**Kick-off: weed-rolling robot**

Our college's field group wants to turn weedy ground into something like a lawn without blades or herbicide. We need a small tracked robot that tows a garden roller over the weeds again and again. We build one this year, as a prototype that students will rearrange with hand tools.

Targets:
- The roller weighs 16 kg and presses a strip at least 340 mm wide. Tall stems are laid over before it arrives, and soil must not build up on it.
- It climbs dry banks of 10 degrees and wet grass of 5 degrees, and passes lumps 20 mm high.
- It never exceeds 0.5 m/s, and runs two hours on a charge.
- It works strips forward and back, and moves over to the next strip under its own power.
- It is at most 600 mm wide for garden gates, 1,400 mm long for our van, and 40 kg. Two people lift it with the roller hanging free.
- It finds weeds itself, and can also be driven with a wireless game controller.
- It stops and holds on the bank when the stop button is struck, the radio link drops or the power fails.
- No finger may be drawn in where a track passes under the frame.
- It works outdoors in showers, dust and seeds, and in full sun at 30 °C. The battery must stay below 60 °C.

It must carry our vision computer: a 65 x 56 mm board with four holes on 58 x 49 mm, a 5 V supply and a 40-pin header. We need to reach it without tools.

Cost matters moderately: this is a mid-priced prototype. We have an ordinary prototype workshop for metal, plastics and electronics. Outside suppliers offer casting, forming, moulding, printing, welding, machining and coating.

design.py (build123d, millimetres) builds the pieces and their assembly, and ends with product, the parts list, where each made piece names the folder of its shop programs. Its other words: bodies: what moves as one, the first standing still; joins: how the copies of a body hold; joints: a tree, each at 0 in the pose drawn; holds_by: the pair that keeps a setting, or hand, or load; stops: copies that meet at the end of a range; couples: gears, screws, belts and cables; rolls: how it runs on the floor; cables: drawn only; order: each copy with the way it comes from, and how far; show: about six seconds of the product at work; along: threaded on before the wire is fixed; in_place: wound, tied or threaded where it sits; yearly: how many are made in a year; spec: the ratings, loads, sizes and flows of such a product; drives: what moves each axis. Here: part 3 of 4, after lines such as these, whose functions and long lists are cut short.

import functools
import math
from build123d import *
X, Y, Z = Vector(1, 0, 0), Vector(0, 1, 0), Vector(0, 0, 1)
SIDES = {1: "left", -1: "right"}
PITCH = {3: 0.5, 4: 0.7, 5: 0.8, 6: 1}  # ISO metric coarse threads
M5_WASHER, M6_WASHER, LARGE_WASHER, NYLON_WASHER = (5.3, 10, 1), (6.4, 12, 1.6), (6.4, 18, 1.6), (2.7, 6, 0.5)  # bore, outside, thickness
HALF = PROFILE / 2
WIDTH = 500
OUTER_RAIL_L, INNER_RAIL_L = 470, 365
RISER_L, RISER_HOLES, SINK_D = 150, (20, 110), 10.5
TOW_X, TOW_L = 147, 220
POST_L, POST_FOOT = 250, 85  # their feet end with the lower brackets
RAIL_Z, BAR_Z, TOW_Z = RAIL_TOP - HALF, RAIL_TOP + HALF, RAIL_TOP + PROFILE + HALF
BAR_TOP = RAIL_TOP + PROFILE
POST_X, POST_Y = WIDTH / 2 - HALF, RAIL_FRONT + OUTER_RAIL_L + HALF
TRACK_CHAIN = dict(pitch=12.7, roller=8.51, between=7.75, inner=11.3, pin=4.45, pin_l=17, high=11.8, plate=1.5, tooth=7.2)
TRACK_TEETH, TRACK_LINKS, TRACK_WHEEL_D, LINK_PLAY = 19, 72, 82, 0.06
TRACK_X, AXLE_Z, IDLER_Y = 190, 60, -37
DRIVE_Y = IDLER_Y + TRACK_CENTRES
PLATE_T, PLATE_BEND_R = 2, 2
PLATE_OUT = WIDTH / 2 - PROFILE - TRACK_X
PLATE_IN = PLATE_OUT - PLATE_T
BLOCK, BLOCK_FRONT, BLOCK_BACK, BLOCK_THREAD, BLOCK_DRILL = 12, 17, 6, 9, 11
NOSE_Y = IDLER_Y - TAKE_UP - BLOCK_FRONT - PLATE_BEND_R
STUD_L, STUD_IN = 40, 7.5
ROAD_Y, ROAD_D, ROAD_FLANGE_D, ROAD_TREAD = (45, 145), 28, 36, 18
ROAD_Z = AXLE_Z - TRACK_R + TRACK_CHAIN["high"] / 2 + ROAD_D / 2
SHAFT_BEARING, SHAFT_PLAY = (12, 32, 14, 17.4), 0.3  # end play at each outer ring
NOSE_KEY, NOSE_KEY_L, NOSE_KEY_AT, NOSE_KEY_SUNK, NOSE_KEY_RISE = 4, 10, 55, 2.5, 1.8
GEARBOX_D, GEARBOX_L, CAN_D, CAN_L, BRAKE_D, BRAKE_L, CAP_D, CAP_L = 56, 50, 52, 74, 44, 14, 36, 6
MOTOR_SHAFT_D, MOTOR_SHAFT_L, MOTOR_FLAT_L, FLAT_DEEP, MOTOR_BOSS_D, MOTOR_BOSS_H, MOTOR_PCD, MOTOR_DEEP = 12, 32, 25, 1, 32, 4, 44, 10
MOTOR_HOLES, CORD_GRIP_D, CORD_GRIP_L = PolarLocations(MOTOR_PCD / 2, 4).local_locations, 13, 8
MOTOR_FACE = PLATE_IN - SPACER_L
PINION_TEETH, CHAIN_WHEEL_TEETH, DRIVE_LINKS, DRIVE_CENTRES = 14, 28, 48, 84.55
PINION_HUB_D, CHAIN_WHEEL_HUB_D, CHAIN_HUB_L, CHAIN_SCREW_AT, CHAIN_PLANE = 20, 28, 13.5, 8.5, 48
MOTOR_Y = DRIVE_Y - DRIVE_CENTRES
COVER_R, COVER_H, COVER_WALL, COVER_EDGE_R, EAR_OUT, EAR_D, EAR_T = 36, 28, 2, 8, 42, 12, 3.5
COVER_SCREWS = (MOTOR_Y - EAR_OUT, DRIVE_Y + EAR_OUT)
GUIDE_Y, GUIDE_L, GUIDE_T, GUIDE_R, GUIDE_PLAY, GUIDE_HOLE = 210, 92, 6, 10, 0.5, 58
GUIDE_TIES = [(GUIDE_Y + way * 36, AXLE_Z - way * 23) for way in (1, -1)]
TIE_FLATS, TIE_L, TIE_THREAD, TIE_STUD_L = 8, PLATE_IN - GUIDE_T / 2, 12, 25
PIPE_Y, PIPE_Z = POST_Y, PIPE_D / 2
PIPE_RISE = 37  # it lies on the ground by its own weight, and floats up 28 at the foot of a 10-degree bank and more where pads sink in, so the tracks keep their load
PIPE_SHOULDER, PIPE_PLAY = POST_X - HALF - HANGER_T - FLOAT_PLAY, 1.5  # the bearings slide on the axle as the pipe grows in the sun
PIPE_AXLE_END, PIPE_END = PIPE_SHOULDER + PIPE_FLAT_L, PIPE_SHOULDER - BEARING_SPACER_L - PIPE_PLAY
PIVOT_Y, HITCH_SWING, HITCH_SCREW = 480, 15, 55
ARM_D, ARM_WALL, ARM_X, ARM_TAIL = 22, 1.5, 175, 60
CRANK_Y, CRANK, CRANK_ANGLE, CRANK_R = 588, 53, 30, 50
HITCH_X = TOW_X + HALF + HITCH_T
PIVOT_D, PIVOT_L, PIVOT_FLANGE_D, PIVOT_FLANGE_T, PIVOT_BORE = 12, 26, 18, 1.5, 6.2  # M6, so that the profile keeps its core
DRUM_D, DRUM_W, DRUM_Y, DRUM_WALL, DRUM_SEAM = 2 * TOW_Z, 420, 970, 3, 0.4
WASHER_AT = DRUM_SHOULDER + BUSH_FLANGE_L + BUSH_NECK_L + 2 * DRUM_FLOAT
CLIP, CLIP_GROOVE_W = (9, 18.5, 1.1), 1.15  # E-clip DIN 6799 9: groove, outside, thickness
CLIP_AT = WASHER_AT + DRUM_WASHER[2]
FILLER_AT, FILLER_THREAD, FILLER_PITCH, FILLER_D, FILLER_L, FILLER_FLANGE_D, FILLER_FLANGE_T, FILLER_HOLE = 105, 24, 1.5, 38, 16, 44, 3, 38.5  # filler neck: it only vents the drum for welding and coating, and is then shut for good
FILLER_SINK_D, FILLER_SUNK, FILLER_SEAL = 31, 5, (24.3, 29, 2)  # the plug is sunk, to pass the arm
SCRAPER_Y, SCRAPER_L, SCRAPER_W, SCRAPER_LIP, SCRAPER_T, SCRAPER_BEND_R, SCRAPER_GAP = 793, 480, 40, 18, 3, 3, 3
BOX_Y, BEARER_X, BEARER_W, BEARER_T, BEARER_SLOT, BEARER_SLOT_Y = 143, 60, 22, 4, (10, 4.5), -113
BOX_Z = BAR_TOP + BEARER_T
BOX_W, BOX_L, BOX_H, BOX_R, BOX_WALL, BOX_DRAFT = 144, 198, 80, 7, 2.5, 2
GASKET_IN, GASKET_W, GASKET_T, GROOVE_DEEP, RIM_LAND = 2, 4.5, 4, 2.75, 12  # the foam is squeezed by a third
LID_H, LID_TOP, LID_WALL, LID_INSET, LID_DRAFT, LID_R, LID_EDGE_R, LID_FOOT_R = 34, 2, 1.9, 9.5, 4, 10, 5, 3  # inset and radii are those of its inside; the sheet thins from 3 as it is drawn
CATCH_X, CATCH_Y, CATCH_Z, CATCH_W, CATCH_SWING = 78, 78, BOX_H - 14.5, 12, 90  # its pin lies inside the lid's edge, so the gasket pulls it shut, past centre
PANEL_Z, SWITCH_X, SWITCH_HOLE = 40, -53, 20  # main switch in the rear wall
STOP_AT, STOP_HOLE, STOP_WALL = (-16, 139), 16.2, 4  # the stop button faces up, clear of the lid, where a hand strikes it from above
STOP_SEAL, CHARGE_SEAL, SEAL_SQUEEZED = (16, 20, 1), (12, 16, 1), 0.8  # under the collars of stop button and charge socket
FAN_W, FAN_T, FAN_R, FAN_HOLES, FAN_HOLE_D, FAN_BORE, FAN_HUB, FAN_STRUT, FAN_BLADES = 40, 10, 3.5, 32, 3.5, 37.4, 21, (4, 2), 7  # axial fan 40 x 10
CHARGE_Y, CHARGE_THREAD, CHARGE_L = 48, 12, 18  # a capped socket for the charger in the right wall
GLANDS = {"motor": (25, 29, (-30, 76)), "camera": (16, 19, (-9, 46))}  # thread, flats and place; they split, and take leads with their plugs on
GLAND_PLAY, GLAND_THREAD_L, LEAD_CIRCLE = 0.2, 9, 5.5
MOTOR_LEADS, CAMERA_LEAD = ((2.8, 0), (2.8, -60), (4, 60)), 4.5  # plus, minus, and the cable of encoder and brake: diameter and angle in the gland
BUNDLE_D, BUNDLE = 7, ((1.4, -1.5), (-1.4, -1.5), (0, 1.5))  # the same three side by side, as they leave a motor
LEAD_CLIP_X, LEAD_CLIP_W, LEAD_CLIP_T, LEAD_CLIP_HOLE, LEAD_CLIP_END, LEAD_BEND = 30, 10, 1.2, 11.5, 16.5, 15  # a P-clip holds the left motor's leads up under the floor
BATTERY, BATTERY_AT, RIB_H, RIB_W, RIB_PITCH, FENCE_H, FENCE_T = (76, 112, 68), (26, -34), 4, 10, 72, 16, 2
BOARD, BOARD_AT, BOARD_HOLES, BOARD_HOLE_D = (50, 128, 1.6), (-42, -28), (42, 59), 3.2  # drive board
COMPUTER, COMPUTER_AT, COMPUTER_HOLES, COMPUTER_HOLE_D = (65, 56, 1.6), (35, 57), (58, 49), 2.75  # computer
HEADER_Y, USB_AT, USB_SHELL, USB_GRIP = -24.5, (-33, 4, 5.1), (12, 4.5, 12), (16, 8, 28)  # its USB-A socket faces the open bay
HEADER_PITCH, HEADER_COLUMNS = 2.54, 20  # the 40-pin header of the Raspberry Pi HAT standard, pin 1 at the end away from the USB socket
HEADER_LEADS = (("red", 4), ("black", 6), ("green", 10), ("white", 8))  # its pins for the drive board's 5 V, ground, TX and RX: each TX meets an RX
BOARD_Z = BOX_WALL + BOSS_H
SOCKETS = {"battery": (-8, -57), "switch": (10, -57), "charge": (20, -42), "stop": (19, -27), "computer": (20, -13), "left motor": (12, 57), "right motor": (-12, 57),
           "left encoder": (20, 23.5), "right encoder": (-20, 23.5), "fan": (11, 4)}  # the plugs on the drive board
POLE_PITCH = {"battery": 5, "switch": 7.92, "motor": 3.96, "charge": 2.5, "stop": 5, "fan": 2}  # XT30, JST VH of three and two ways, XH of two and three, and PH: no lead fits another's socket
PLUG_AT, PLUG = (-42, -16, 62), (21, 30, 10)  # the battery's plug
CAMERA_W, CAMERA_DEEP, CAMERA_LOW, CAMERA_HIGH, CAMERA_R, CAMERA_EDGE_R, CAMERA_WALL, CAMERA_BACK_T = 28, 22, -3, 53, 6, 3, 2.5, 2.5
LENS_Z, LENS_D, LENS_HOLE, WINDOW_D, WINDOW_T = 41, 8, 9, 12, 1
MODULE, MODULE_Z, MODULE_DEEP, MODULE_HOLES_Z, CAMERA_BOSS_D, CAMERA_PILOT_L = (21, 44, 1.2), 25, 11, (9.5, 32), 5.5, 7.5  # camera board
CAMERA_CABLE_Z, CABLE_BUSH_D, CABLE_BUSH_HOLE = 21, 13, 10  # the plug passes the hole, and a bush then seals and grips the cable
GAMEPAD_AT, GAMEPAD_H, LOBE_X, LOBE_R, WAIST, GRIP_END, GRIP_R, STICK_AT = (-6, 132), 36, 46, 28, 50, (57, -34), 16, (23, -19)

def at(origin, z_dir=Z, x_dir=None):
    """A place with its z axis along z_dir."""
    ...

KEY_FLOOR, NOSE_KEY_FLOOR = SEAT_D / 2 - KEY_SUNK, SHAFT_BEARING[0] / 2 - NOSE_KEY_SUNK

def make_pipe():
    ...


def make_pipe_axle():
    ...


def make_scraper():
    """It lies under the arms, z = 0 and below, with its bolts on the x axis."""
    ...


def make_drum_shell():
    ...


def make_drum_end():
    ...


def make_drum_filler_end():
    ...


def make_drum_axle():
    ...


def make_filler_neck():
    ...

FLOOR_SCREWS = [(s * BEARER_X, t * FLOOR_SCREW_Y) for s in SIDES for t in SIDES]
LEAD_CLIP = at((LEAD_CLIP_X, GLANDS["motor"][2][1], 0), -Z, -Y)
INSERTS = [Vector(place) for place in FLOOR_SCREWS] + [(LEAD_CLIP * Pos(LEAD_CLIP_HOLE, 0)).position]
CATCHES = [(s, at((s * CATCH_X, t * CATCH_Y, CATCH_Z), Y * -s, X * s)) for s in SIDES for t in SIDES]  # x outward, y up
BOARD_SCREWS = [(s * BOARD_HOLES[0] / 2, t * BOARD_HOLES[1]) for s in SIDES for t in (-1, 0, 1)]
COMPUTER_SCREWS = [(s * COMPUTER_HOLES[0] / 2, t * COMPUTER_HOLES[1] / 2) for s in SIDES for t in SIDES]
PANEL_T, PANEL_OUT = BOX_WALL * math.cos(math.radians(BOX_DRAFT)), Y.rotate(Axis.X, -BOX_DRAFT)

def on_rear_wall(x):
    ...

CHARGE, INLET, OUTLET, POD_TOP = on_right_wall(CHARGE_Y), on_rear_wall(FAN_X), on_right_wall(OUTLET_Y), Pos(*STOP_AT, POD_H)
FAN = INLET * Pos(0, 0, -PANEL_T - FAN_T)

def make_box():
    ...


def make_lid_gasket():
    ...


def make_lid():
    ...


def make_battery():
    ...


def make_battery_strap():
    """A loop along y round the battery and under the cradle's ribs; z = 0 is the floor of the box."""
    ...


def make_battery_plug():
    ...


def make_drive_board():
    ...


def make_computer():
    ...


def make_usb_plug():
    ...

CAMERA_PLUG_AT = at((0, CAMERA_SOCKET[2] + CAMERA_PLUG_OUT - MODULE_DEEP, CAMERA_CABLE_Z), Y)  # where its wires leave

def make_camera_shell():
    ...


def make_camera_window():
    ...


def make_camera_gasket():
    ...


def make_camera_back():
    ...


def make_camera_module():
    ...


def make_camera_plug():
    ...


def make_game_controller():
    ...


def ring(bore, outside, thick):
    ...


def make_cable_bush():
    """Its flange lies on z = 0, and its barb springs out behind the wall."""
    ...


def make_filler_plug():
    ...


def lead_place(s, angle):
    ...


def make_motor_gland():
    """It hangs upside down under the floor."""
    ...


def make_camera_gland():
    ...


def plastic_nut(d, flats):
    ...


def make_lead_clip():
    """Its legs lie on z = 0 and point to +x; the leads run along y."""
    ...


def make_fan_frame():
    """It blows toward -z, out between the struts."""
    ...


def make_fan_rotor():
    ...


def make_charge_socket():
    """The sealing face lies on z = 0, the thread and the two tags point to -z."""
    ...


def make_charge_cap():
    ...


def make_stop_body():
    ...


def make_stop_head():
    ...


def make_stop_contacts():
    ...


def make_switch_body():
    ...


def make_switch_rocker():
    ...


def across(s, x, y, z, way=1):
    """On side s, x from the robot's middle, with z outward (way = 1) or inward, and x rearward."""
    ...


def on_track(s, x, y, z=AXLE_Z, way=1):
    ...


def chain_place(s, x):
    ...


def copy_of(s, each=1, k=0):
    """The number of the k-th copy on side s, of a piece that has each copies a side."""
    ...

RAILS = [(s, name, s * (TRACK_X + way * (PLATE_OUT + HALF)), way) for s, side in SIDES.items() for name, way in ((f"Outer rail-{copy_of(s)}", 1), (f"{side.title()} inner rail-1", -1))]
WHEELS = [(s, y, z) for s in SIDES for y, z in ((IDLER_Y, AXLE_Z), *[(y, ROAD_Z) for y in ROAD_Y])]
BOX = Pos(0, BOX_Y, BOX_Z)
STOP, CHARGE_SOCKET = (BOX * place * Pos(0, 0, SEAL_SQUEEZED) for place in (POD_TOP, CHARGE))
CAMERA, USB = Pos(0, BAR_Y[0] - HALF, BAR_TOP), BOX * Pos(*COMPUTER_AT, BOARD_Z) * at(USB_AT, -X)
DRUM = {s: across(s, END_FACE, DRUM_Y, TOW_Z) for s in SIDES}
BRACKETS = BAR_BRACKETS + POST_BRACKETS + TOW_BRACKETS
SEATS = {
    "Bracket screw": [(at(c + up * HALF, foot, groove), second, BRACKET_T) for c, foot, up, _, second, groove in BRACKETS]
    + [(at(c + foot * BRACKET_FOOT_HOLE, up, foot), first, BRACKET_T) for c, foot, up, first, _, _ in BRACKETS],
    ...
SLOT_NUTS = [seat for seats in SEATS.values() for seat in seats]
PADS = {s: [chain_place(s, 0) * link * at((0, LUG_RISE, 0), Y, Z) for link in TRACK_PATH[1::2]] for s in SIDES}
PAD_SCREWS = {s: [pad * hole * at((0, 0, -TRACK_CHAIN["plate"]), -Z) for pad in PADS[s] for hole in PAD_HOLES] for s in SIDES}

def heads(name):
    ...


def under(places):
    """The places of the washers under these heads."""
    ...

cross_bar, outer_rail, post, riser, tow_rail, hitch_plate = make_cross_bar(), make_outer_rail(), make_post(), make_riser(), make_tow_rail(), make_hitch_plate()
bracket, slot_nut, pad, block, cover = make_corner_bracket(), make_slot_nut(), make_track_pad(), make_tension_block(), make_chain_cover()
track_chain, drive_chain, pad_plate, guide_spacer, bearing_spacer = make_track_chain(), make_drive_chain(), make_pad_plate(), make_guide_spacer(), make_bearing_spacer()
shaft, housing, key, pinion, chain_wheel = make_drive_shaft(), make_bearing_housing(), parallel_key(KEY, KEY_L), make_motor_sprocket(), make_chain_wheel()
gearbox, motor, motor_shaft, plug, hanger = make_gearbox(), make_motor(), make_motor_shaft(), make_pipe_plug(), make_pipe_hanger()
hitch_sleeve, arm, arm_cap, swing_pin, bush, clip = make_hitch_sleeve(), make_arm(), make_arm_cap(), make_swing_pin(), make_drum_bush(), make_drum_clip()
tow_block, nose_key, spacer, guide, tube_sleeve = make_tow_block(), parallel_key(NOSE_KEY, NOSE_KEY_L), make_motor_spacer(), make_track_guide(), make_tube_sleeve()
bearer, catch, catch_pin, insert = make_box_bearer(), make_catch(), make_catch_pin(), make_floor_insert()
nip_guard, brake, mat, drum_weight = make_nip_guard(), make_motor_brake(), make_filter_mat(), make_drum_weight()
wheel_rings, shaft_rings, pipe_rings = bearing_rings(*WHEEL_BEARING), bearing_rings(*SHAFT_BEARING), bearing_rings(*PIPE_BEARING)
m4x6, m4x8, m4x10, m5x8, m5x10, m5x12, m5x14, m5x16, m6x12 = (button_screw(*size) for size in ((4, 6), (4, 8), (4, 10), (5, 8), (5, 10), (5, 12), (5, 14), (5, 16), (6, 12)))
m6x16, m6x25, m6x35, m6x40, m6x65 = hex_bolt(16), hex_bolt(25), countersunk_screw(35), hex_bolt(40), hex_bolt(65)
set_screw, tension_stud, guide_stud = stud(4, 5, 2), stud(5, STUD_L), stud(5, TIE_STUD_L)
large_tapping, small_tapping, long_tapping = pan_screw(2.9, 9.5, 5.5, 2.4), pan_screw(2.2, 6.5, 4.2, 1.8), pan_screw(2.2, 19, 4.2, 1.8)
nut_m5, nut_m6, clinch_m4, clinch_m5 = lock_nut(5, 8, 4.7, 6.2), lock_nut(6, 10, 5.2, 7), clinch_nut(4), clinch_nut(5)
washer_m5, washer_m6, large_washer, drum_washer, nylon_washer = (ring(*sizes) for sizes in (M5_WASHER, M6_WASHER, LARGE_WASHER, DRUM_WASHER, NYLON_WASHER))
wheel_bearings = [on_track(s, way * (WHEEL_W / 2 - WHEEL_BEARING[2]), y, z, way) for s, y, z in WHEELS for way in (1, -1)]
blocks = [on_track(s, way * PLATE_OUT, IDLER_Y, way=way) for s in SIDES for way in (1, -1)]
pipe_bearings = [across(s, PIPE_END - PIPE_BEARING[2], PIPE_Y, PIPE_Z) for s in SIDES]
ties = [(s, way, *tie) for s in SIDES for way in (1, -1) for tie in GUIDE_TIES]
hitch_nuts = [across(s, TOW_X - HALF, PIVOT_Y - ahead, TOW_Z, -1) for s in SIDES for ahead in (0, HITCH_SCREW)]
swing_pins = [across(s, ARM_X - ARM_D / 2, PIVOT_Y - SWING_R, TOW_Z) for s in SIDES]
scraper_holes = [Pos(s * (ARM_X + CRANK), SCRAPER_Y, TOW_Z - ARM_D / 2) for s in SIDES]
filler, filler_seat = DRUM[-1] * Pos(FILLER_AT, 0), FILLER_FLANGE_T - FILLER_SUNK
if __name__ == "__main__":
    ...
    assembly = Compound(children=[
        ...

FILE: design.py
        *[place * wheel_rings[1] for place in wheel_bearings],  # Wheel bearing outer
        *[on_track(s, way * PLATE_OUT, y, ROAD_Z, way) * m6x12 for s in SIDES for way in (1, -1) for y in ROAD_Y],  # Axle screw
        *[place * block for place in blocks],  # Tension block
        *[place * Pos(0, 0, BLOCK) * m6x25 for place in blocks],  # Idler bolt
        *[place * at((STUD_IN - BLOCK_FRONT - STUD_L, 0, BLOCK / 2), -X) * tension_stud for place in blocks],  # Tension stud
        *[place * at((NOSE_Y - PLATE_T - IDLER_Y, 0, BLOCK / 2), -X) * nut_m5 for place in blocks],  # Tension nut
        *[on_track(s, MOTOR_FACE, MOTOR_Y) * gearbox for s in SIDES],  # Gearbox
        *[on_track(s, MOTOR_FACE, MOTOR_Y) * motor for s in SIDES],  # Motor
        *[on_track(s, MOTOR_FACE - GEARBOX_L - CAN_L, MOTOR_Y, way=-1) * brake for s in SIDES],  # Motor brake
        *[on_track(s, MOTOR_FACE, MOTOR_Y) * motor_shaft for s in SIDES],  # Motor shaft
        *[on_track(s, MOTOR_FACE, MOTOR_Y) * spacer for s in SIDES],  # Motor spacer
        *[on_track(s, PLATE_OUT, MOTOR_Y) * hole * m5x16 for s in SIDES for hole in MOTOR_HOLES],  # Motor screw
        *[at((s * TRACK_X, GUIDE_Y, AXLE_Z), X, Y) * guide for s in SIDES],  # Track guide
        *[on_track(s, TIE_STUD_L / 2, y, z) * guide_stud for s in SIDES for y, z in GUIDE_TIES],  # Guide stud
        *[on_track(s, way * GUIDE_T / 2, y, z, way) * guide_spacer for s, way, y, z in ties],  # Guide spacer
        *[on_track(s, way * PLATE_OUT, y, z, way) * m5x10 for s, way, y, z in ties],  # Guide screw
        *[on_track(s, CHAIN_PLANE, MOTOR_Y) * pinion for s in SIDES],  # Motor sprocket
        *[on_track(s, CHAIN_PLANE, DRIVE_Y) * chain_wheel for s in SIDES],  # Chain wheel
        *[on_track(s, CHAIN_PLANE, y) * at((seat + 5, 0, CHAIN_SCREW_AT), X) * set_screw for s in SIDES for y, seat in ((MOTOR_Y, MOTOR_SHAFT_D / 2 - FLAT_DEEP), (DRIVE_Y, NOSE_KEY_FLOOR + NOSE_KEY))],  # Sprocket screw
        *[chain_place(s, CHAIN_PLANE) * drive_chain for s in SIDES],  # Drive chain
        *[on_track(s, PLATE_OUT, DRIVE_Y) * cover for s in SIDES],  # Chain cover
        *[on_track(s, PLATE_OUT + EAR_T, y) * m4x8 for s in SIDES for y in COVER_SCREWS],  # Cover screw
        *[on_track(s, PLATE_IN, y, way=-1) * clinch_m4 for s in SIDES for y in COVER_SCREWS],  # Cover nut
        across(1, 0, PIPE_Y, PIPE_Z) * make_pipe(),  # Pipe-1
        *[across(s, PIPE_END, PIPE_Y, PIPE_Z) * plug for s in SIDES],  # Pipe plug
        *[place * pipe_rings[0] for place in pipe_bearings],  # Pipe bearing inner
        *[place * pipe_rings[1] for place in pipe_bearings],  # Pipe bearing outer
        across(1, 0, PIPE_Y, PIPE_Z) * make_pipe_axle(),  # Pipe axle-1
        *[across(s, PIPE_SHOULDER, PIPE_Y, PIPE_Z, -1) * bearing_spacer for s in SIDES],  # Bearing spacer
        *[at((s * (POST_X - HALF), PIPE_Y, PIPE_Z), X * -s, Z) * hanger for s in SIDES],  # Pipe hanger
        *[place * washer_m5 for place in under(heads("Pipe screw"))],  # Pipe washer
        *[place * m5x14 for place in heads("Pipe screw")],  # Pipe screw
        *[across(s, TOW_X + HALF, PIVOT_Y, TOW_Z) * hitch_plate for s in SIDES],  # Hitch plate
        *[across(s, HITCH_X, PIVOT_Y - HITCH_SCREW, TOW_Z) * m6x35 for s in SIDES],  # Hitch screw
        *[across(s, HITCH_X, PIVOT_Y, TOW_Z) * hitch_sleeve for s in SIDES],  # Hitch sleeve
        *[across(s, HITCH_X + PIVOT_L, PIVOT_Y, TOW_Z) * large_washer for s in SIDES],  # Pivot washer
        *[across(s, HITCH_X + PIVOT_L + LARGE_WASHER[2], PIVOT_Y, TOW_Z) * m6x65 for s in SIDES],  # Pivot bolt
        *[place * large_washer for place in hitch_nuts],  # Hitch washer
        *[place * Pos(0, 0, LARGE_WASHER[2]) * nut_m6 for place in hitch_nuts],  # Hitch nut
        *[at((s * ARM_X, PIVOT_Y, TOW_Z), Z * s, X * s) * arm for s in SIDES],  # Arm
        *[at((s * ARM_X, PIVOT_Y - ARM_TAIL, TOW_Z), -Y) * arm_cap for s in SIDES],  # Arm cap
        *[place * swing_pin for place in swing_pins],  # Swing pin
        *[place * Pos(0, 0, ARM_D) * large_washer for place in swing_pins],  # Swing washer
        *[place * Pos(0, 0, ARM_D + LARGE_WASHER[2]) * m6x16 for place in swing_pins],  # Swing bolt
        Pos(0, SCRAPER_Y, TOW_Z - ARM_D / 2) * make_scraper(),  # Scraper-1
        *[place * tube_sleeve for place in scraper_holes],  # Tube sleeve
        *[place * Pos(0, 0, z) * washer_m6 for z in (ARM_D, -SCRAPER_T - M6_WASHER[2]) for place in scraper_holes],  # Scraper washer
        *[place * Pos(0, 0, ARM_D + M6_WASHER[2]) * m6x40 for place in scraper_holes],  # Scraper bolt
        *[place * at((0, 0, -SCRAPER_T - M6_WASHER[2]), -Z) * nut_m6 for place in scraper_holes],  # Scraper nut
        *[across(s, ARM_X + CRANK - ARM_WALL, DRUM_Y, TOW_Z) * bush for s in SIDES],  # Drum bush
        across(1, 0, DRUM_Y, TOW_Z) * make_drum_shell(),  # Drum shell-1
        DRUM[1] * at((0, 0, -DRUM_WALL), -Z) * make_drum_end(),  # Drum end-1
        DRUM[-1] * at((0, 0, -DRUM_WALL), -Z) * make_drum_filler_end(),  # Drum filler end-1
        *[DRUM[s] * at((0, 0, -DRUM_WALL), -Z) * drum_weight for s in SIDES],  # Drum weight
        across(1, 0, DRUM_Y, TOW_Z) * make_drum_axle(),  # Drum axle-1
        *[DRUM[s] * Pos(0, 0, WASHER_AT) * drum_washer for s in SIDES],  # Drum washer
        *[DRUM[s] * Pos(0, 0, CLIP_AT + CLIP_GROOVE_W - CLIP[2]) * clip for s in SIDES],  # Drum clip
        filler * make_filler_neck(),  # Filler neck-1
        filler * Pos(0, 0, filler_seat) * ring(*FILLER_SEAL),  # Filler seal-1
        filler * Pos(0, 0, filler_seat + FILLER_SEAL[2]) * make_filler_plug(),  # Filler plug-1
        *[BOX * Pos(s * BEARER_X, 0) * bearer for s in SIDES],  # Box bearer
        *[place * m5x10 for place in heads("Bearer screw")],  # Bearer screw
        *[place * washer_m5 for place in under(heads("Bearer screw"))],  # Bearer washer
        BOX * make_box(),  # Box-1
        *[BOX * at((x, y, -BEARER_T), -Z) * m4x8 for x, y in FLOOR_SCREWS],  # Floor screw
        *[BOX * at(place, -Z) * insert for place in INSERTS],  # Floor insert
        BOX * LEAD_CLIP * make_lead_clip(),  # Lead clip-1
        BOX * LEAD_CLIP * Pos(LEAD_CLIP_HOLE, 0, 2 * LEAD_CLIP_T) * m4x6,  # Clip screw-1

        BOX * Pos(0, 0, BOX_H - GROOVE_DEEP) * make_lid_gasket(),  # Lid gasket-1
        BOX * Pos(0, 0, BOX_H) * make_lid(),  # Lid-1
        *[BOX * place * catch for _, place in CATCHES],  # Catch
        *[BOX * place * catch_pin for _, place in CATCHES],  # Catch pin
        BOX * at(GLANDS["motor"][2], -Z) * make_motor_gland(),  # Motor gland-1
        BOX * at(GLANDS["camera"][2], -Z) * make_camera_gland(),  # Camera gland-1
        BOX * Pos(*GLANDS["motor"][2], BOX_WALL) * plastic_nut(GLANDS["motor"][0], 32),  # Motor gland nut-1
        BOX * Pos(*GLANDS["camera"][2], BOX_WALL) * plastic_nut(GLANDS["camera"][0], 22),  # Gland nut-1
        BOX * CHARGE * ring(*CHARGE_SEAL),  # Charge seal-1
        CHARGE_SOCKET * make_charge_socket(),  # Charge socket-1
        CHARGE_SOCKET * make_charge_cap(),  # Charge cap-1
        BOX * CHARGE * Pos(0, 0, -PANEL_T - 5) * plastic_nut(CHARGE_THREAD, 14),  # Charge nut-1
        BOX * Pos(*BATTERY_AT, BOX_WALL + RIB_H) * make_battery(),  # Battery-1
        BOX * Pos(*BATTERY_AT, BOX_WALL) * make_battery_strap(),  # Battery strap-1
        BOX * Pos(*PLUG_AT) * make_battery_plug(),  # Battery plug-1
        BOX * Pos(*BOARD_AT, BOARD_Z) * make_drive_board(),  # Drive board-1
        *[BOX * Pos(*BOARD_AT, BOARD_Z + BOARD[2]) * Pos(x, y) * large_tapping for x, y in BOARD_SCREWS],  # Board screw
        BOX * Pos(*COMPUTER_AT, BOARD_Z) * make_computer(),  # Computer-1
        USB * make_usb_plug(),  # USB plug-1
        *[BOX * Pos(*COMPUTER_AT, BOARD_Z + COMPUTER[2]) * Pos(x, y) * small_tapping for x, y in COMPUTER_SCREWS],  # Computer screw
        BOX * POD_TOP * ring(*STOP_SEAL),  # Stop seal-1
        STOP * make_stop_body(),  # Stop body-1
        STOP * make_stop_head(),  # Stop head-1
        BOX * POD_TOP * Pos(0, 0, -STOP_WALL - 4) * ring(16, 20, 4),  # Stop nut-1
        STOP * make_stop_contacts(),  # Stop contacts-1
        BOX * on_rear_wall(SWITCH_X) * make_switch_body(),  # Switch body-1
        BOX * on_rear_wall(SWITCH_X) * make_switch_rocker(),  # Switch rocker-1
        BOX * FAN * make_fan_frame(),  # Fan frame-1
        BOX * FAN * make_fan_rotor(),  # Fan rotor-1
        *[BOX * place * mat for place in (INLET, OUTLET)],  # Filter mat
        CAMERA * make_camera_shell(),  # Camera shell-1
        CAMERA * make_camera_back(),  # Camera back-1
        CAMERA * make_camera_module(),  # Camera module-1
        CAMERA * CAMERA_PLUG_AT * make_camera_plug(),  # Camera plug-1
        CAMERA * at((0, -CAMERA_DEEP, LENS_Z), -Y) * make_camera_window(),  # Camera window-1
        CAMERA * at((0, -CAMERA_BACK_T, (CAMERA_LOW + CAMERA_HIGH) / 2), -Y) * make_camera_gasket(),  # Camera gasket-1
        *[CAMERA * at((0, 0, z), Y) * nylon_washer for z in MODULE_HOLES_Z],  # Camera washer
        *[CAMERA * at((0, NYLON_WASHER[2], z), Y) * long_tapping for z in MODULE_HOLES_Z],  # Camera screw
        *[place * m5x12 for place in heads("Camera foot screw")],  # Camera foot screw
        *[place * washer_m5 for place in under(heads("Camera foot screw"))],  # Camera foot washer
        CAMERA * at((0, 0, CAMERA_CABLE_Z), Y) * make_cable_bush(),  # Cable bush-1
        Pos(*GAMEPAD_AT, BOX_Z + BOX_H + LID_H) * make_game_controller(),  # Game controller-1
    ])

# ---------------------------------------------------------------- product

def made(material, finish, *names, **more):
    return {name: {"folder": name.lower().replace(" ", "_"), "material": material, "finish": finish, **more} for name in names}


def bought(name, sold_as, **more):
    return {name: {"bought": sold_as, **more}}


def thread(d, start, end, male=False, pitch=None):
    return {"male": male, "d": d, "pitch": pitch or PITCH[d], "from": list(start), "to": list(end)}


def each(name, s, count=1):
    """The copies on side s of a piece that has count copies a side."""
    return [f"{name}-{copy_of(s, count, k)}" for k in range(count)]


def one(name, s, count=1, k=0):
    return each(name, s, count)[k]


def both(name, count=1):
    return each(name, 1, count) + each(name, -1, count)


def numbered(name, count):
    return [f"{name}-{k + 1}" for k in range(count)]


def put(copies, way=None, travel=30):
    step = {"put": [copies] if isinstance(copies, str) else copies}
    return {**step, "from": list(way), "travel": travel} if way else step


def group(name, *steps):
    return {"group": name, "steps": list(steps)}


def by_way(pairs, travel=30):
    """One step for all the copies that come from the same way."""
    ways = {}
    for copy, way in pairs:
        ways.setdefault(tuple(round(v, 4) + 0 for v in way), []).append(copy)
    return [put(copies, way, travel) for way, copies in ways.items()]


def screwed(name, numbers):
    return by_way([(f"{name}-{k + 1}", SEATS[name][k][0].z_axis.direction) for k in numbers])


def bracketed(brackets):
    numbers = [BRACKETS.index(bracket) for bracket in brackets]
    return (by_way([(f"Corner bracket-{k + 1}", BRACKETS[k][1]) for k in numbers]) + screwed("Bracket screw", numbers)
            + screwed("Bracket screw", [k + len(BRACKETS) for k in numbers]))


def with_nuts(bar, way, length, *more):
    """A profile with its nuts slid in from one end."""
    return group(bar, put(bar), put([f"Slot nut-{k + 1}" for k, seat in enumerate(SLOT_NUTS) if seat[1] == bar], way, length), *more)


def bearing(name, s, count=1, k=0):
    return [one(f"{name} bearing inner", s, count, k), one(f"{name} bearing outer", s, count, k)]


def wheel_of(s, k):
    return one("Road wheel", s, 2, k - 1) if k else one("Idler", s)


def track_order(s):
    side, out, pads = SIDES[s], X * s, len(PADS[s])
    rails = [rail for t, rail, *_ in RAILS if t == s]
    steps = [with_nuts(rail, Y, length) for rail, length in zip(rails, (OUTER_RAIL_L, INNER_RAIL_L))]
    for k, (name, way) in enumerate((("outer", out), ("inner", -out))):
        steps += [group(f"{side} {name} side", put(f"{side.title()} {name} plate-1"), put(each("Plate nut", s, 8)[4 * k:4 * k + 4] + each("Cover nut", s, 2) * (k == 0), -way),
                        put("@" + rails[k], way), put(each("Plate screw", s, 8)[4 * k:4 * k + 4], way),
                        put(one("Bearing housing", s, 2, k), -way), put(each("Housing screw", s, 6)[3 * k:3 * k + 3], way)),
                  group(f"{side} {name} tensioner", put(one("Tension block", s, 2, k)), put(one("Tension stud", s, 2, k), -Y))]
    steps += [group(f"{side} wheel {k + 1}", put(wheel_of(s, k)), put(bearing("Wheel", s, 6, 2 * k), out), put(one("Bearing spacer", s, 3, k), -out), put(bearing("Wheel", s, 6, 2 * k + 1), -out),
                    put(one("Wheel axle", s, 3, k), out, 60), put(one("Axle sleeve", s, 3, k), -out)) for k in range(3)]
    steps += [group(f"{side} shaft", put(one("Drive shaft", s)), put(one("Key", s), Y), put(one("Track sprocket", s), out, 70), put(one("Key screw", s), Y),
                    put(bearing("Shaft", s, 2, 0), out, 45), put(bearing("Shaft", s, 2, 1), -out))]
    steps += [group(f"{side} motor", put([one(piece, s) for piece in ("Gearbox", "Motor", "Motor brake", "Motor shaft")]), put(one("Motor spacer", s), out, 40))]
    steps += [group(f"{side} guide", put(one("Track guide", s)), put(each("Guide stud", s, 2), out), put(each("Guide spacer", s, 4)[:2], out), put(each("Guide spacer", s, 4)[2:], -out))]
    steps += [group(pad, put(plate), put(pad, place.z_axis.direction, 10)) for pad, plate, place in zip(each("Track pad", s, pads), each("Pad plate", s, pads), PADS[s])]
    steps += [group(f"{side} belt", put(one("Track chain", s)), *by_way(zip(["@" + pad for pad in each("Track pad", s, pads)], [place.z_axis.direction for place in PADS[s]])),
                    *[{"put": step["put"], "path": [list(Vector(step["from"]) * 22), list(-out * 50)]}  # into the loop, and out at its side
                      for step in by_way(zip(each("Pad screw", s, 2 * pads), [place.z_axis.direction for place in PAD_SCREWS[s]]))])]
    return steps + [group(
        f"{side} track", put(f"@{side} outer side"),
        put(f"@{side} guide", -out), put(each("Guide screw", s, 4)[:2], out), put(f"@{side} motor", -out, 110), put(each("Motor screw", s, 4), out), put(f"@{side} shaft", -out, 50),
        *[put(f"@{side} wheel {k + 1}", -out) for k in range(3)], put(each("Axle screw", s, 4)[:2], out),
        {"put": [f"@{side} belt"], "in_place": "wound"},
        put(f"@{side} inner side", -out, 110), put(each("Axle screw", s, 4)[2:] + each("Guide screw", s, 4)[2:], -out),
        put(one("Tow block", s), Z), *[put(each(piece, s, 4)[2:], -Z) for piece in ("Tow washer", "Tow screw")],
        *[step for k, (name, way) in enumerate((("outer", out), ("inner", -out))) for step in (put(f"@{side} {name} tensioner", Y), put(one("Idler bolt", s, 2, k), way))],
        put(each("Tension nut", s, 2), -Y), put(one("Nose key", s), Y, 10), put([one("Motor sprocket", s), one("Chain wheel", s)], out),
        put(each("Sprocket screw", s, 2), Y, 10),
        {"put": [one("Drive chain", s)], "in_place": "wound"},
        put(one("Chain cover", s), out, 40), put(each("Cover screw", s, 2), out))]


def arm_order(s):
    """An arm goes sideways onto its hitch plate."""
    return [put(f"@{SIDES[s]} arm", X * s, 35), put(one("Pivot washer", s), X * s), put(one("Pivot bolt", s), X * s, 67), *[put(one(piece, s, 2), X * -s) for piece in ("Hitch washer", "Hitch nut")]]


def in_box(x, y, z):
    return Vector(x, BOX_Y + y, BOX_Z + z)


def socket(name, pole=0):
    """A socket's middle on the drive board, or its pole toward pole * x."""
    x, y = SOCKETS[name]
    aside = pole and pole * POLE_PITCH[name.split()[-1]] / 2
    return in_box(BOARD_AT[0] + x + aside, BOARD_AT[1] + y, BOARD_Z + BOARD[2])


def header_pin(number):
    """The tip of a pin of the computer's header; the even ones lie along the board's edge."""
    column, row = divmod(number - 1, 2)
    return in_box(*COMPUTER_AT, BOARD_Z + 10) + (((HEADER_COLUMNS - 1) / 2 - column) * HEADER_PITCH, HEADER_Y + (0.5 - row) * HEADER_PITCH, 0)


def battery_plug(pole, end):
    return in_box(*PLUG_AT) + (pole * PLUG[0] / 4, end * PLUG[1] / 2, 0)


def cable(d, finish, *points):
    return {"d": d, "finish": finish + " plastic", "through": [["frame", *map(list, p)] if isinstance(p, tuple) else ["frame", list(p)] for p in points]}


def motor_cable(s, finish, d, angle, outward, rearward, plug, pole):
    """From the motor's cord grip, on the left by way of the clip and a drip loop, up through the gland and over to the drive board."""
    gland = in_box(*GLANDS["motor"][2], 0) + lead_place(s, angle)
    start = Vector(s * (TRACK_X + MOTOR_FACE - GEARBOX_L - CAN_L - BRAKE_L - CAP_L - CORD_GRIP_L), MOTOR_Y + rearward, AXLE_Z + outward)
    clip, end = (BOX * LEAD_CLIP * Pos(-rearward, 0, LEAD_CLIP_T + BUNDLE_D / 2)).position, socket(f"{SIDES[s]} {plug}", pole)
    mouth, bend = X * LEAD_CLIP_W / 2, LEAD_BEND + outward
    clipped = [(clip + mouth + (bend, 0, -LEAD_BEND), Z), (clip + mouth + Z * outward, -X), (clip - mouth + Z * outward, -X), (clip - mouth - (bend, 0, LEAD_BEND), -Z),
               ((clip - mouth - X * bend + gland) / 2 + Z * (outward - 3 * LEAD_BEND), -X)]
    return cable(d, finish, (start, X * -s), *clipped * (s > 0), (gland - Z * 26, Z), (gland + Z * 14, Z),
                 ((gland + end) / 2 + Z * 40, ((end - gland) - Z * (end - gland).Z).normalized()), (end + Z * 16, -Z), (end, -Z))


def driven(way):
    """The joints' values once the robot has run this far forward."""
    sprocket, road_wheel = 360 * way / (TRACK_TEETH * TRACK_CHAIN["pitch"]), 360 * way / (math.pi * ROAD_D)
    return {"roll": way, **{f"{side} track": round(sprocket) for side in SIDES.values()}, **{f"{side} {name}": round(road_wheel) for side in SIDES.values() for name in WHEEL_NAMES[1:]}}


def on_panel(x, aside, deep):
    return (BOX * on_rear_wall(x) * Pos(aside, 0, -deep)).position


MOTOR_NAME = "short planetary gear motor 56 x 144, 24 V, 230 rpm, 1.6 N m, 2.2 A, with Hall encoder and spring-applied brake 0.15 N m 0.2 A, leads through a cord grip, IP65"
FAN_NAME = "axial fan 40 x 40 x 10, 5 V 0.15 A, 11 m3/h"
STOP_NAME, SWITCH_NAME = "mushroom stop switch, latching, for a 16 mm hole, 1 NC, 3 A 30 V DC, IP65", "sealed snap-in main switch with round rocker, for a 20 mm hole, 16 A 24 V DC, IP65"
MOTOR_TORQUE, MOTOR_RPM, MOTOR_VOLTS, MOTOR_AMPS, LIMIT_AMPS, CHAIN_YIELD, VOLTS = 1.6, 230, 24, 2.2, 3.5, 0.95, 22.2
RATIO = CHAIN_WHEEL_TEETH / PINION_TEETH
RATED, PEAK = (round(MOTOR_TORQUE * RATIO * CHAIN_YIELD * amps / MOTOR_AMPS, 1) for amps in (MOTOR_AMPS, LIMIT_AMPS))
PASS = 700  # one pass of the roller, there and back
NYLON = dict(material="pa6", finish="light grey plastic")
CHARGE_NAME, LEAD_NAME = "DC barrel socket 5.5 x 2.5 for a 12 mm hole, with nut, seal and rubber cap, 30 V 5 A, IP67", "USB lead for a camera module, USB-A to 4-pin plug, 0.5 m, 5 V 1 A"
POLES = ((1, "red"), (-1, "black"))
WHEEL_NAMES = ("idler", "front road wheel", "rear road wheel")
PIPE_SPACERS = [f"Bearing spacer-{len(WHEELS) + copy_of(s)}" for s in SIDES]

product = {
    "name": "Tracked weeding robot with roller",
    "yearly": 1,  # a college's prototype
    "pieces": {
        **made("aluminium 6063-T6", "aluminium", "Cross bar", "Outer rail", "Left inner rail", "Right inner rail", "Post", "Riser", "Tow rail"),
        **made("stainless steel 304", "stainless steel", "Left outer plate", "Left inner plate", "Right outer plate", "Right inner plate"),
        **made("rubber NR", "black rubber", "Track pad"),
        **made("mild steel S235", "zinc steel", "Pad plate"),
        **made("steel C45", "zinc steel", "Track sprocket", "Idler"),
        **made("stainless steel 303", "stainless steel", "Drive shaft", "Wheel axle", "Pipe axle", "Hitch sleeve", "Swing pin", "Tube sleeve"),
        **made("aluminium 6061-T6", "aluminium", "Bearing housing", "Axle sleeve", "Bearing spacer", "Tow block", "Motor spacer", "Pipe hanger"),
        **made("aluminium 6061-T6", "black anodised aluminium", "Arm cap"),
        **made("aluminium 6061-T6", "aluminium", "Tension block", threads=[thread(5, (-BLOCK_FRONT, 0, BLOCK / 2), (BLOCK_THREAD - BLOCK_FRONT, 0, BLOCK / 2))]),
        **made("acetal (POM)", "black plastic", "Road wheel"),
        **made("PA12", "#8e8e8c plastic", "Chain cover"),
        **made("PA12", "black plastic", "Nip guard"),
        **made("PVC", "#7d8280 plastic", "Pipe"),
        **made("acetal (POM)", "#d5d6d0 plastic", "Pipe plug", "Drum bush"),
        **made("structural steel S355", "zinc steel", "Hitch plate", "Track guide"),
        **made("mild steel S235", "#24503a paint", "Arm", "Scraper", "Drum shell", "Filler neck"),
        **made("mild steel S235", "steel", "Drum weight"),  # bare, as it is shut in the drum
        **made("steel DC01", "#24503a paint", "Drum end", "Drum filler end"),
        **made("stainless steel 304", "#24503a paint", "Drum axle"),  # its journals stay bare
        **made("aluminium 5052-H32", "white paint", "Box bearer"),
        **made("PA12", "#dcd9d2 paint", "Box"),
        **made("PA12", "#e8e6e0 plastic", "Catch"),
        **made("PC", "white plastic", "Lid"),  # opaque, to keep the sun off the battery
        **made("foam", "light grey foam", "Lid gasket", "Camera gasket"),
        **made("foam", "light grey foam", "Filter mat"),  # open cells
        **made("FR4", "green", "Drive board"),
        **made("PA12", "#3f62c4 paint", "Camera shell", "Camera back"),
        **bought("Corner bracket", "corner bracket 20 x 20 x 17 for profile 20, die-cast", material="aluminium A380", finish="aluminium", grams=7),
        **bought("Slot nut", "hammer nut for profile 20, slot 6, M5, steel", material="mild steel", finish="zinc steel", grams=1, threads=[thread(5, (0, 0, 1.3), (0, 0, -3.1))]),
        **{name: {"bought": size, "finish": "brass" if "insert" in name else "blackened steel" if name in ("Sprocket screw", "Pad screw") else "stainless steel"} for size, names in {
            "ISO7380 M4x6": ("Pad screw", "Clip screw"), "ISO7380 M4x8": ("Cover screw", "Floor screw"), "ISO7380 M4x10": ("Housing screw",), "ISO7380 M5x8": ("Bracket screw",),
            "ISO7380 M5x10": ("Bearer screw", "Guide screw"), "ISO7380 M5x12": ("Camera foot screw",), "ISO7380 M5x16": ("Motor screw",), "ISO10642 M6x35": ("Hitch screw",),
            "ISO7380 M6x12": ("Axle screw",), "ISO4762 M5x18": ("Plate screw",), "ISO4762 M5x20": ("Riser screw",), "ISO4762 M5x25": ("Tow screw",), "ISO7380 M5x14": ("Pipe screw",),
            "ISO4017 M6x16": ("Swing bolt",), "ISO4017 M6x25": ("Idler bolt",), "ISO4017 M6x40": ("Scraper bolt",), "ISO4017 M6x65": ("Pivot bolt",),
            "ISO4026 M4x5": ("Key screw", "Sprocket screw"), "ROD M5x25": ("Guide stud",), "ROD M5x40": ("Tension stud",),
            "TAPPING 2.9x9.5": ("Board screw",), "TAPPING 2.2x6.5": ("Computer screw",), "TAPPING 2.2x19": ("Camera screw",), "INSERT M4x4": ("Floor insert",),
            "ISO7040 M5": ("Tension nut",), "ISO7040 M6": ("Hitch nut", "Scraper nut"), "CLINCH M4": ("Cover nut",), "CLINCH M5": ("Plate nut",), "ISO7089 M6": ("Scraper washer",),
            "ISO7089 M5": ("Riser washer", "Tow washer", "Pipe washer", "Bearer washer", "Camera foot washer"),
            "ISO7089 M12": ("Drum washer",), "DIN6799 9": ("Drum clip",), "BEARING 6900": ("Wheel bearing inner", "Wheel bearing outer"),
            "BEARING 6000": ("Pipe bearing inner", "Pipe bearing outer")}.items() for name in names},
        **{name: {"bought": "large or penny washer ISO7093 M6, 18 x 1.6, zinc steel", "material": "mild steel", "finish": "zinc steel", "grams": 2.8} for name in ("Swing washer", "Pivot washer", "Hitch washer")},
        **{name: {"bought": "self-aligning ball bearing 2201-2RS, 12 x 32 x 14, sealed", "material": "bearing steel 100Cr6", "finish": "steel", "grams": grams}
           for name, grams in (("Shaft bearing inner", 14), ("Shaft bearing outer", 39))},
        **bought("Camera washer", "NYLON M2.5", finish="white plastic"),
        **bought("Guide spacer", "hexagon standoff M5 x 35, female-female, 8 across flats, zinc steel", material="mild steel", finish="zinc steel", grams=12,
                 threads=[thread(5, (0, 0, 0), (0, 0, TIE_THREAD)), thread(5, (0, 0, TIE_L), (0, 0, TIE_L - TIE_THREAD))]),
        **bought("Catch pin", "slotted spring pin ISO 8752 2 x 20, stainless", material="stainless spring steel 301", finish="stainless steel", grams=0.3, flexible=True),
        **bought("Track chain", "roller chain 08B-1 with wide K1 attachments on every outer link, 72 pitches, riveted endless", material="steel", finish="blackened steel", grams=920),
        **bought("Drive chain", "roller chain 04C-1, simplex, 48 pitches, with connecting link", material="steel", finish="grey steel", grams=46),
        **bought("Motor sprocket", "sprocket 04C-1, 14 teeth, bore 12, set screw M4", material="steel C45", finish="steel", grams=29,
                 threads=[thread(4, (PINION_HUB_D / 2, 0, CHAIN_SCREW_AT), (MOTOR_SHAFT_D / 2, 0, CHAIN_SCREW_AT))]),
        **bought("Chain wheel", "sprocket 04C-1, 28 teeth, bore 12, keyway 4, set screw M4", material="steel C45", finish="steel", grams=98,
                 threads=[thread(4, (CHAIN_WHEEL_HUB_D / 2, 0, CHAIN_SCREW_AT), (SHAFT_BEARING[0] / 2 + NOSE_KEY_RISE, 0, CHAIN_SCREW_AT))]),
        **bought("Key", "parallel key DIN6885 A 5 x 5 x 16, steel C45", material="steel C45", finish="bright steel", grams=2.9),
        **bought("Nose key", "parallel key DIN6885 A 4 x 4 x 10, steel C45", material="steel C45", finish="bright steel", grams=1.1),
        **bought("Gearbox", MOTOR_NAME, material="steel and zinc", finish="steel", grams=650,
                 threads=[thread(5, p.position, p.position - Z * MOTOR_DEEP) for p in MOTOR_HOLES]),
        **bought("Motor", MOTOR_NAME, material="zinc steel", finish="black paint", grams=745),
        **bought("Motor brake", MOTOR_NAME, material="steel and zinc", finish="black paint", grams=90),
        **bought("Motor shaft", MOTOR_NAME, material="steel C45", finish="steel", grams=35),
        **bought("Filler plug", "screw plug DIN908 M24x1.5, steel, hexagon socket 12", material="mild steel S235", finish="zinc steel", grams=59,
                 threads=[thread(FILLER_THREAD, (0, 0, -2), (0, 0, -14), True, FILLER_PITCH)]),
        **bought("Filler seal", "flat sealing ring DIN 7603 24 x 29 x 2, copper, for M24", material="copper, annealed", finish="copper", grams=3.6),
        **bought("Motor gland", "split cable gland M25 x 1.5 for leads with plugs, six-hole seal for 2.5 to 4 mm, nylon, IP66", **NYLON, grams=17,
                 threads=[thread(25, (0, 0, 0), (0, 0, -GLAND_THREAD_L), True, 1.5)]),
        **bought("Camera gland", "split cable gland M16 x 1.5 for a lead with plugs, 4 to 5 mm, nylon, IP66", **NYLON, grams=6.4, threads=[thread(16, (0, 0, 0), (0, 0, -GLAND_THREAD_L), True, 1.5)]),
        **bought("Motor gland nut", "locknut M25 x 1.5 for cable gland, nylon", **NYLON, grams=2.4, threads=[thread(25, (0, 0, 0), (0, 0, 5), False, 1.5)]),
        **bought("Gland nut", "locknut M16 x 1.5 for cable gland, nylon", **NYLON, grams=1.3, threads=[thread(16, (0, 0, 0), (0, 0, 5), False, 1.5)]),
        **bought("Lead clip", "nylon P-clip 7 mm, 10 wide, M4, black", material="pa6", finish="black plastic", grams=0.7, flexible=True),
        **bought("Fan frame", FAN_NAME, material="PBT-GF30", finish="black plastic", grams=9.9),
        **bought("Fan rotor", FAN_NAME, material="PBT-GF30", finish="black plastic", grams=6.8),
        **bought("Cable bush", "sealing strain relief bushing, slit, hole 10, round cord 4.5, IP65", material="rubber EPDM", finish="black rubber", grams=0.7),
        **bought("Camera window", "round glass window 12 x 1", material="glass", finish="clear", grams=0.3),
        **bought("USB plug", LEAD_NAME, material="PVC", finish="black plastic", grams=7),
        **bought("Camera plug", LEAD_NAME, material="pa6", finish="white plastic", grams=0.2),
        **bought("Charge socket", CHARGE_NAME, material="pa6", finish="black plastic", grams=3, threads=[thread(CHARGE_THREAD, (0, 0, 0), (0, 0, 4 - CHARGE_L), True, 1)]),
        **bought("Charge nut", CHARGE_NAME, material="brass", finish="nickel", grams=2.3, threads=[thread(CHARGE_THREAD, (0, 0, 0), (0, 0, 5), False, 1)]),
        **bought("Charge seal", CHARGE_NAME, material="rubber NBR", finish="black rubber", grams=0.1),
        **bought("Charge cap", CHARGE_NAME, material="rubber EPDM", finish="black rubber", grams=0.8),
        **bought("Battery", "lithium-ion battery pack 6S4P, 22.2 V 10 Ah, 15 A, with protection board and thermistor", material="PVC", finish="#1c62c8 plastic", grams=1180),
        **bought("Battery strap", "hook-and-loop strap 16 x 400", material="fabric", finish="white fabric", grams=5, flexible=True),
        **bought("Battery plug", "battery plug and socket XT90, keyed, 40 A", material="pa6", finish="orange plastic", grams=15),
        **bought("Computer", "single-board computer 65 x 56, 5 V 1 A, with Bluetooth and Wi-Fi", material="FR4", finish="green plastic", grams=29),
        **bought("Camera module", "camera module 21 x 44 with lens, 5 V 0.15 A", material="FR4", finish="black plastic", grams=6),
        **bought("Game controller", "wireless game controller with its own cells", material="ABS", finish="black plastic", grams=230),
        **bought("Stop body", STOP_NAME, material="pa6", finish="black plastic", grams=5, threads=[thread(16, (0, 0, -9.5), (0, 0, -0.5), True, 1)]),
        **bought("Stop head", STOP_NAME, material="pa6", finish="red plastic", grams=6),
        **bought("Stop seal", STOP_NAME, material="rubber NBR", finish="black rubber", grams=0.1),
        **bought("Stop nut", STOP_NAME, material="pa6", finish="grey plastic", grams=1.5, threads=[thread(16, (0, 0, 0), (0, 0, 4), False, 1)]),
        **bought("Stop contacts", STOP_NAME, material="pa6", finish="grey plastic", grams=5),
        **bought("Switch body", SWITCH_NAME, material="pa6", finish="black plastic", grams=4.1),
        **bought("Switch rocker", SWITCH_NAME, material="pc", finish="black plastic", grams=1.6),
    },
    "bodies": {
        "frame": ["Cross bar-1"],
        **{f"{side} track": [one(name, s) for name in ("Track sprocket", "Drive shaft", "Key", "Key screw", "Nose key", "Chain wheel")]
           + each("Shaft bearing inner", s, 2) + [one("Sprocket screw", s, 2, 1)] for s, side in SIDES.items()},
        **{f"{side} motor": [one("Motor shaft", s), one("Motor sprocket", s), one("Sprocket screw", s, 2, 0)] for s, side in SIDES.items()},
        **{f"{side} {name}": [wheel_of(s, k)] + each("Wheel bearing outer", s, 6)[2 * k:2 * k + 2] for s, side in SIDES.items() for k, name in enumerate(WHEEL_NAMES)},
        "pipe axle": ["Pipe axle-1"] + both("Pipe bearing inner") + PIPE_SPACERS,
        "pipe": ["Pipe-1"] + both("Pipe plug") + both("Pipe bearing outer"),
        "hitch": both("Arm") + both("Arm cap") + ["Scraper-1"] + both("Tube sleeve") + numbered("Scraper washer", 4) + both("Scraper bolt") + both("Scraper nut") + both("Drum bush")
        + both("Swing pin") + both("Swing washer") + both("Swing bolt"),
        "drum": ["Drum shell-1", "Drum end-1", "Drum filler end-1", "Filler neck-1", "Filler seal-1", "Filler plug-1", "Drum axle-1"] + both("Drum weight") + both("Drum washer") + both("Drum clip"),
        "fan": ["Fan rotor-1"],
        "stop button": ["Stop head-1"],
        "main switch": ["Switch rocker-1"],
        **{f"catch {k + 1}": [f"Catch-{k + 1}"] for k in range(len(CATCHES))},
    },
    # Screws and studs in metal go in with medium threadlocker, unless they have a lock nut; the filler plug goes in with the strong kind.
    # Each pressed bearing, and each plug of the pipe, is also shut in between shoulders and sleeves.
    "joins": [
        *[[pad, plate, "overmould"] for pad, plate in zip(both("Track pad", len(PADS[1])), both("Pad plate", len(PADS[1])))],  # vulcanised onto the primed steel
        *[[one("Shaft bearing inner", s, 2, k), one("Drive shaft", s), "press"] for s in SIDES for k in range(2)],
        *[[one("Wheel bearing outer", s, 6, k), wheel_of(s, k // 2), "press"] for s in SIDES for k in range(6)],
        *[[one(first, s), one(second, s), "press"] for s in SIDES for first, second in (("Pipe bearing outer", "Pipe plug"), ("Arm cap", "Arm"))],  # the cap is knurled
        *[[one("Drum bush", s), one("Arm", s), "snap"] for s in SIDES],
        *[[plug, "Pipe-1", "press"] for plug in both("Pipe plug")],
        *[[end, other, "weld"] for end in ("Drum end-1", "Drum filler end-1") for other in ("Drum shell-1", "Drum axle-1")],  # MIG, all round; 309L wire at the stainless axle
        ["Drum weight-1", "Drum end-1", "weld"],
        ["Drum weight-2", "Drum filler end-1", "weld"],
        ["Filler neck-1", "Drum filler end-1", "weld"],
        *[[nut, f"{side.title()} outer plate-1", "press"] for s, side in SIDES.items() for nut in each("Cover nut", s, 2) + each("Plate nut", s, 8)[:4]],  # clinched; the hardened kind, for stainless sheet
        *[[nut, f"{side.title()} inner plate-1", "press"] for s, side in SIDES.items() for nut in each("Plate nut", s, 8)[4:]],
        *[[insert, "Box-1", "press"] for insert in numbered("Floor insert", len(INSERTS))],  # knurled, and melted in with a hot tip
        *[[one("Drum clip", s), "Drum axle-1", "snap"] for s in SIDES],
        ["Switch body-1", "Box-1", "snap"],
        ["Fan frame-1", "Box-1", "snap"],
        ["Battery strap-1", "Battery-1", "tie"],  # it closes on itself by hook and loop, through the cradle's ribs
        *[[pin, "Box-1", "press"] for pin in numbered("Catch pin", len(CATCHES))],
        ["Cable bush-1", "Camera back-1", "snap"],
        ["Camera window-1", "Camera shell-1", "glue"],  # bedded in silicone
        ["Game controller-1", "Lid-1", "rests"],  # the driver takes it off for work
    ],
    "joints": [
        *[{"name": f"{side} {name}", "type": "hinge", "on": "frame", "moves": f"{side} {name}", "at": [s * TRACK_X, y, z], "axis": [1, 0, 0]} for s, side in SIDES.items()
          for name, y, z in (("track", DRIVE_Y, AXLE_Z), ("motor", MOTOR_Y, AXLE_Z), *[(name, *wheel[1:]) for name, wheel in zip(WHEEL_NAMES, WHEELS)])],
        {"name": "pipe float", "type": "slide", "on": "frame", "moves": "pipe axle", "at": [0, PIPE_Y, PIPE_Z], "axis": [0, 0, 1], "range": [0, PIPE_RISE],
         "holds_by": "load"},  # the ground lifts it; each end may also rise alone
        {"name": "pipe", "type": "hinge", "on": "pipe axle", "moves": "pipe", "at": [0, PIPE_Y, PIPE_Z], "axis": [1, 0, 0]},
        {"name": "hitch", "type": "hinge", "on": "frame", "moves": "hitch", "at": [0, PIVOT_Y, TOW_Z], "axis": [1, 0, 0], "range": [-HITCH_SWING, HITCH_SWING],
         "holds_by": "load"},  # the drum follows the ground, and goes below level only into a hollow
        {"name": "drum", "type": "hinge", "on": "hitch", "moves": "drum", "at": [0, DRUM_Y, TOW_Z], "axis": [1, 0, 0]},
        {"name": "fan", "type": "hinge", "on": "frame", "moves": "fan", "at": list((BOX * FAN).position), "axis": list(PANEL_OUT)},
        {"name": "stop button", "type": "slide", "on": "frame", "moves": "stop button", "at": list(STOP.position), "axis": [0, 0, -1],
         "range": [0, 4], "holds_by": ["Stop head-1", "Stop body-1"]},
        {"name": "main switch", "type": "hinge", "on": "frame", "moves": "main switch", "at": list(on_panel(SWITCH_X, 0, 0)), "axis": [-1, 0, 0],
         "range": [0, 20], "holds_by": ["Switch rocker-1", "Switch body-1"]},
        *[{"name": f"catch {k + 1}", "type": "hinge", "on": "frame", "moves": f"catch {k + 1}", "at": list((BOX * place).position), "axis": [0, s, 0],
           "range": [0, CATCH_SWING], "holds_by": [f"Catch-{k + 1}", "Lid-1"]} for k, (s, place) in enumerate(CATCHES)],
    ],
    "stops": [*[{"joint": "hitch", "at": way * HITCH_SWING, "between": [one("Swing pin", s), one("Hitch plate", s)]} for way in SIDES for s in SIDES],
              *[{"joint": "pipe float", "at": end, "between": ["Pipe axle-1", hanger]} for end in (0, PIPE_RISE) for hanger in both("Pipe hanger")],
              *[{"joint": f"catch {k + 1}", "at": CATCH_SWING, "between": [f"Catch-{k + 1}", "Box-1"]} for k in range(len(CATCHES))]],
    "couples": [
        *[{"follows": f"{side} motor", "drive": f"{side} track", "between": [one("Motor sprocket", s), one("Chain wheel", s)], "belt": one("Drive chain", s)} for s, side in SIDES.items()],
        *[{"follows": f"{side} idler", "drive": f"{side} track", "between": [one("Idler", s), one("Track sprocket", s)], "belt": one("Track chain", s)} for s, side in SIDES.items()],
    ],
    "drives": [{"joint": f"{side} track", "by": [one("Gearbox", s), one("Motor shaft", s)], "rated": RATED, "peak": PEAK, "speed": round(6 * MOTOR_RPM * VOLTS / MOTOR_VOLTS / RATIO), "brake": True}
               for s, side in SIDES.items()],  # the speed is that without load
    "rolls": {"along": [0, -1, 0], "wheels": [["drum", "Drum shell-1"], ["pipe", "Pipe-1"]]},  # it runs on its tracks, and drum and pipe only roll along

    # Supply: battery 22.2 V, 8 A peak -> XT90 plug -> drive board J1, an XT30 -> fuse 10 A -> main switch on J2 -> battery rail, which a TVS diode clamps at 32 V.
    # Charger, 25.2 V 2 A: socket in the right wall -> J10 -> diode -> fuse -> battery, with the lid shut and the main switch off.
    # 5 V, 1.4 A: converter U1 on the battery rail, for the fan (J11), the computer (J8) and, by USB, the camera. 3.3 V, 50 mA: U5, for the microcontroller and encoders.
    # Left motor: bridge U2, limited to 3.5 A, one pole of relay K1, J4, leads of 1.5 mm2; its encoder, and its brake by Q1: J6, one cable of six cores.
    # Right motor: bridge U3, the other pole, J5; its encoder, and its brake by Q2: J7.
    # The stop button on J3 feeds K1's coil and both brakes, 0.4 A, and, apart from K1, wakes the bridges. Once it is pressed, or the supply fails, the bridges sleep,
    # K1's rest contacts short both motors, and the brakes close. These hold 4.2 N m at each sprocket, 218 N in all, against 60 N on a bank of 10 degrees.
    # Sun and electrics put 25 W into the box. The fan's 4 m3/h through the mats and the walls carry them off at a rise of 13 K, which leaves the pack at 55 C on a day of 30 C.
    # It is parked and charged in the shade, and the pack's thermistor cuts a hot battery off.
    # The game controller reaches the computer by radio; the motors stop and the brakes close when its stick is let go or its signal is lost.
    "cables": [
        *[cable(2.8, finish, (in_box(BATTERY_AT[0] - BATTERY[0] / 2, 14 - 2 * t, PLUG_AT[2]), -X), (battery_plug(t, 1), -Y)) for t, finish in POLES],
        *[cable(2.8, finish, (battery_plug(t, -1), -Y), (socket("battery", -t) + Z * 20, -Z), (socket("battery", -t), -Z)) for t, finish in POLES],
        *[cable(2.8, "red", (socket("switch", t), Z), (socket("switch", t) + Z * 14, Z), (in_box(-30 + 2 * t, -55, 44), Y), (in_box(-48 + 2 * t, 20, 44), Y),
                (in_box(SWITCH_X + 3.5 * t, 52, 50), Y), (on_panel(SWITCH_X, 3.5 * t, 22), Y)) for t in SIDES],
        *[cable(1.4, "yellow", (socket("stop", t), Z), (in_box(-21 + 1.2 * t, -30, 42), Y), (in_box(-20 + 1.2 * t, 22, 42), Y), (in_box(-8 + 1.2 * t, 70, 36), Y),
                ((STOP * Pos(4.4 * t, -20, -32)).position, Y), ((STOP * Pos(4.4 * t, 0, -32)).position, Y)) for t in SIDES],
        *[cable(1.2, finish, ((BOX * FAN * Pos(-FAN_W / 2, -10 - 0.6 * t, 1)).position, -X), (in_box(-16, 62, 50 + t), -Y), (in_box(-26, 5, 46 + t), -Y),
                (socket("fan", -t) + Z * 14, -Z), (socket("fan", -t), -Z)) for t, finish in POLES],
        *[cable(1.6, finish, ((CHARGE_SOCKET * Pos(2.5 * t, 0, -CHARGE_L)).position, X), (in_box(-42 + t, 30, 52), -Y), (in_box(-26 + t, -45, 50), -Y),
                (socket("charge", -t) + Z * 14, -Z), (socket("charge", -t), -Z)) for t, finish in POLES],
        *[motor_cable(s, finish, *lead, *place, *plug) for s in SIDES
          for finish, lead, place, plug in zip(("red", "black", "black"), MOTOR_LEADS, BUNDLE, (("motor", -1), ("motor", 1), ("encoder", 0)))],
        *[cable(1.4, finish, (socket("computer") + Y * 2.5 * (k - 1.5), Z), (in_box(-20, -18, 33 + 1.6 * k), Y), (in_box(-20, 18, 33 + 1.6 * k), Y), (in_box(0, 33, 33 + 1.6 * k), X),
                (in_box(COMPUTER_AT[0], 33, 33 + 1.6 * k), X), (header_pin(pin), -Z)) for k, (finish, pin) in enumerate(HEADER_LEADS)],
        cable(CAMERA_LEAD, "black", ((CAMERA * CAMERA_PLUG_AT).position, Y), (Vector(0, 16, BAR_TOP + CAMERA_CABLE_Z), Y), (Vector(0, 33, BAR_TOP - 6), -Z), (Vector(-4, 60, 116), Y),
              (in_box(GLANDS["camera"][2][0], 20, -48), Y), (in_box(*GLANDS["camera"][2], -26), Z), (in_box(*GLANDS["camera"][2], 22), Z), (in_box(-30, 56, 52), -X),
              (in_box(-46, 62, 32), -Z), ((USB * Pos(0, 0, USB_GRIP[2])).position, X)),
    ],
    "order": [
        *track_order(1), *track_order(-1),
        *[with_nuts(bar, X, WIDTH, *[put(f"Nip guard-{2 * k + copy_of(s)}", X * s, 100) for s in SIDES]) for k, bar in enumerate(both("Cross bar"))],
        *[with_nuts(bar, X * -s, RISER_L) for s in SIDES for bar in each("Riser", s)],
        *[with_nuts(bar, Z, POST_L) for bar in both("Post")], *[with_nuts(bar, -Y, TOW_L) for bar in both("Tow rail")],
        *[group(f"{side} tow rail", put("@" + one("Tow rail", s)), put(one("Hitch plate", s), X * s), put(one("Hitch screw", s), X * s, 40),
                *[put(one(piece, s, 2, 1), X * -s) for piece in ("Hitch washer", "Hitch nut")]) for s, side in SIDES.items()],
        *[group(f"{side} plug", put(one("Pipe plug", s)), put(bearing("Pipe", s), X * s)) for s, side in SIDES.items()],
        group("grey roller", put("Pipe-1"), put("@left plug", X), put("Pipe axle-1", -X, WIDTH), put("@right plug", -X, 70),
              *[put(spacer, X * s) for s, spacer in zip(SIDES, PIPE_SPACERS)]),
        *[group(f"{side} post", put("@" + one("Post", s)), put(one("Pipe hanger", s), X * -s), *[put(each(piece, s, 2), X * -s) for piece in ("Pipe washer", "Pipe screw")]) for s, side in SIDES.items()],
        group("left drum end", put("Drum end-1"), put("Drum weight-1", -X)),
        group("right drum end", put("Drum filler end-1"), put("Drum weight-2", X), put("Filler neck-1", -X)),
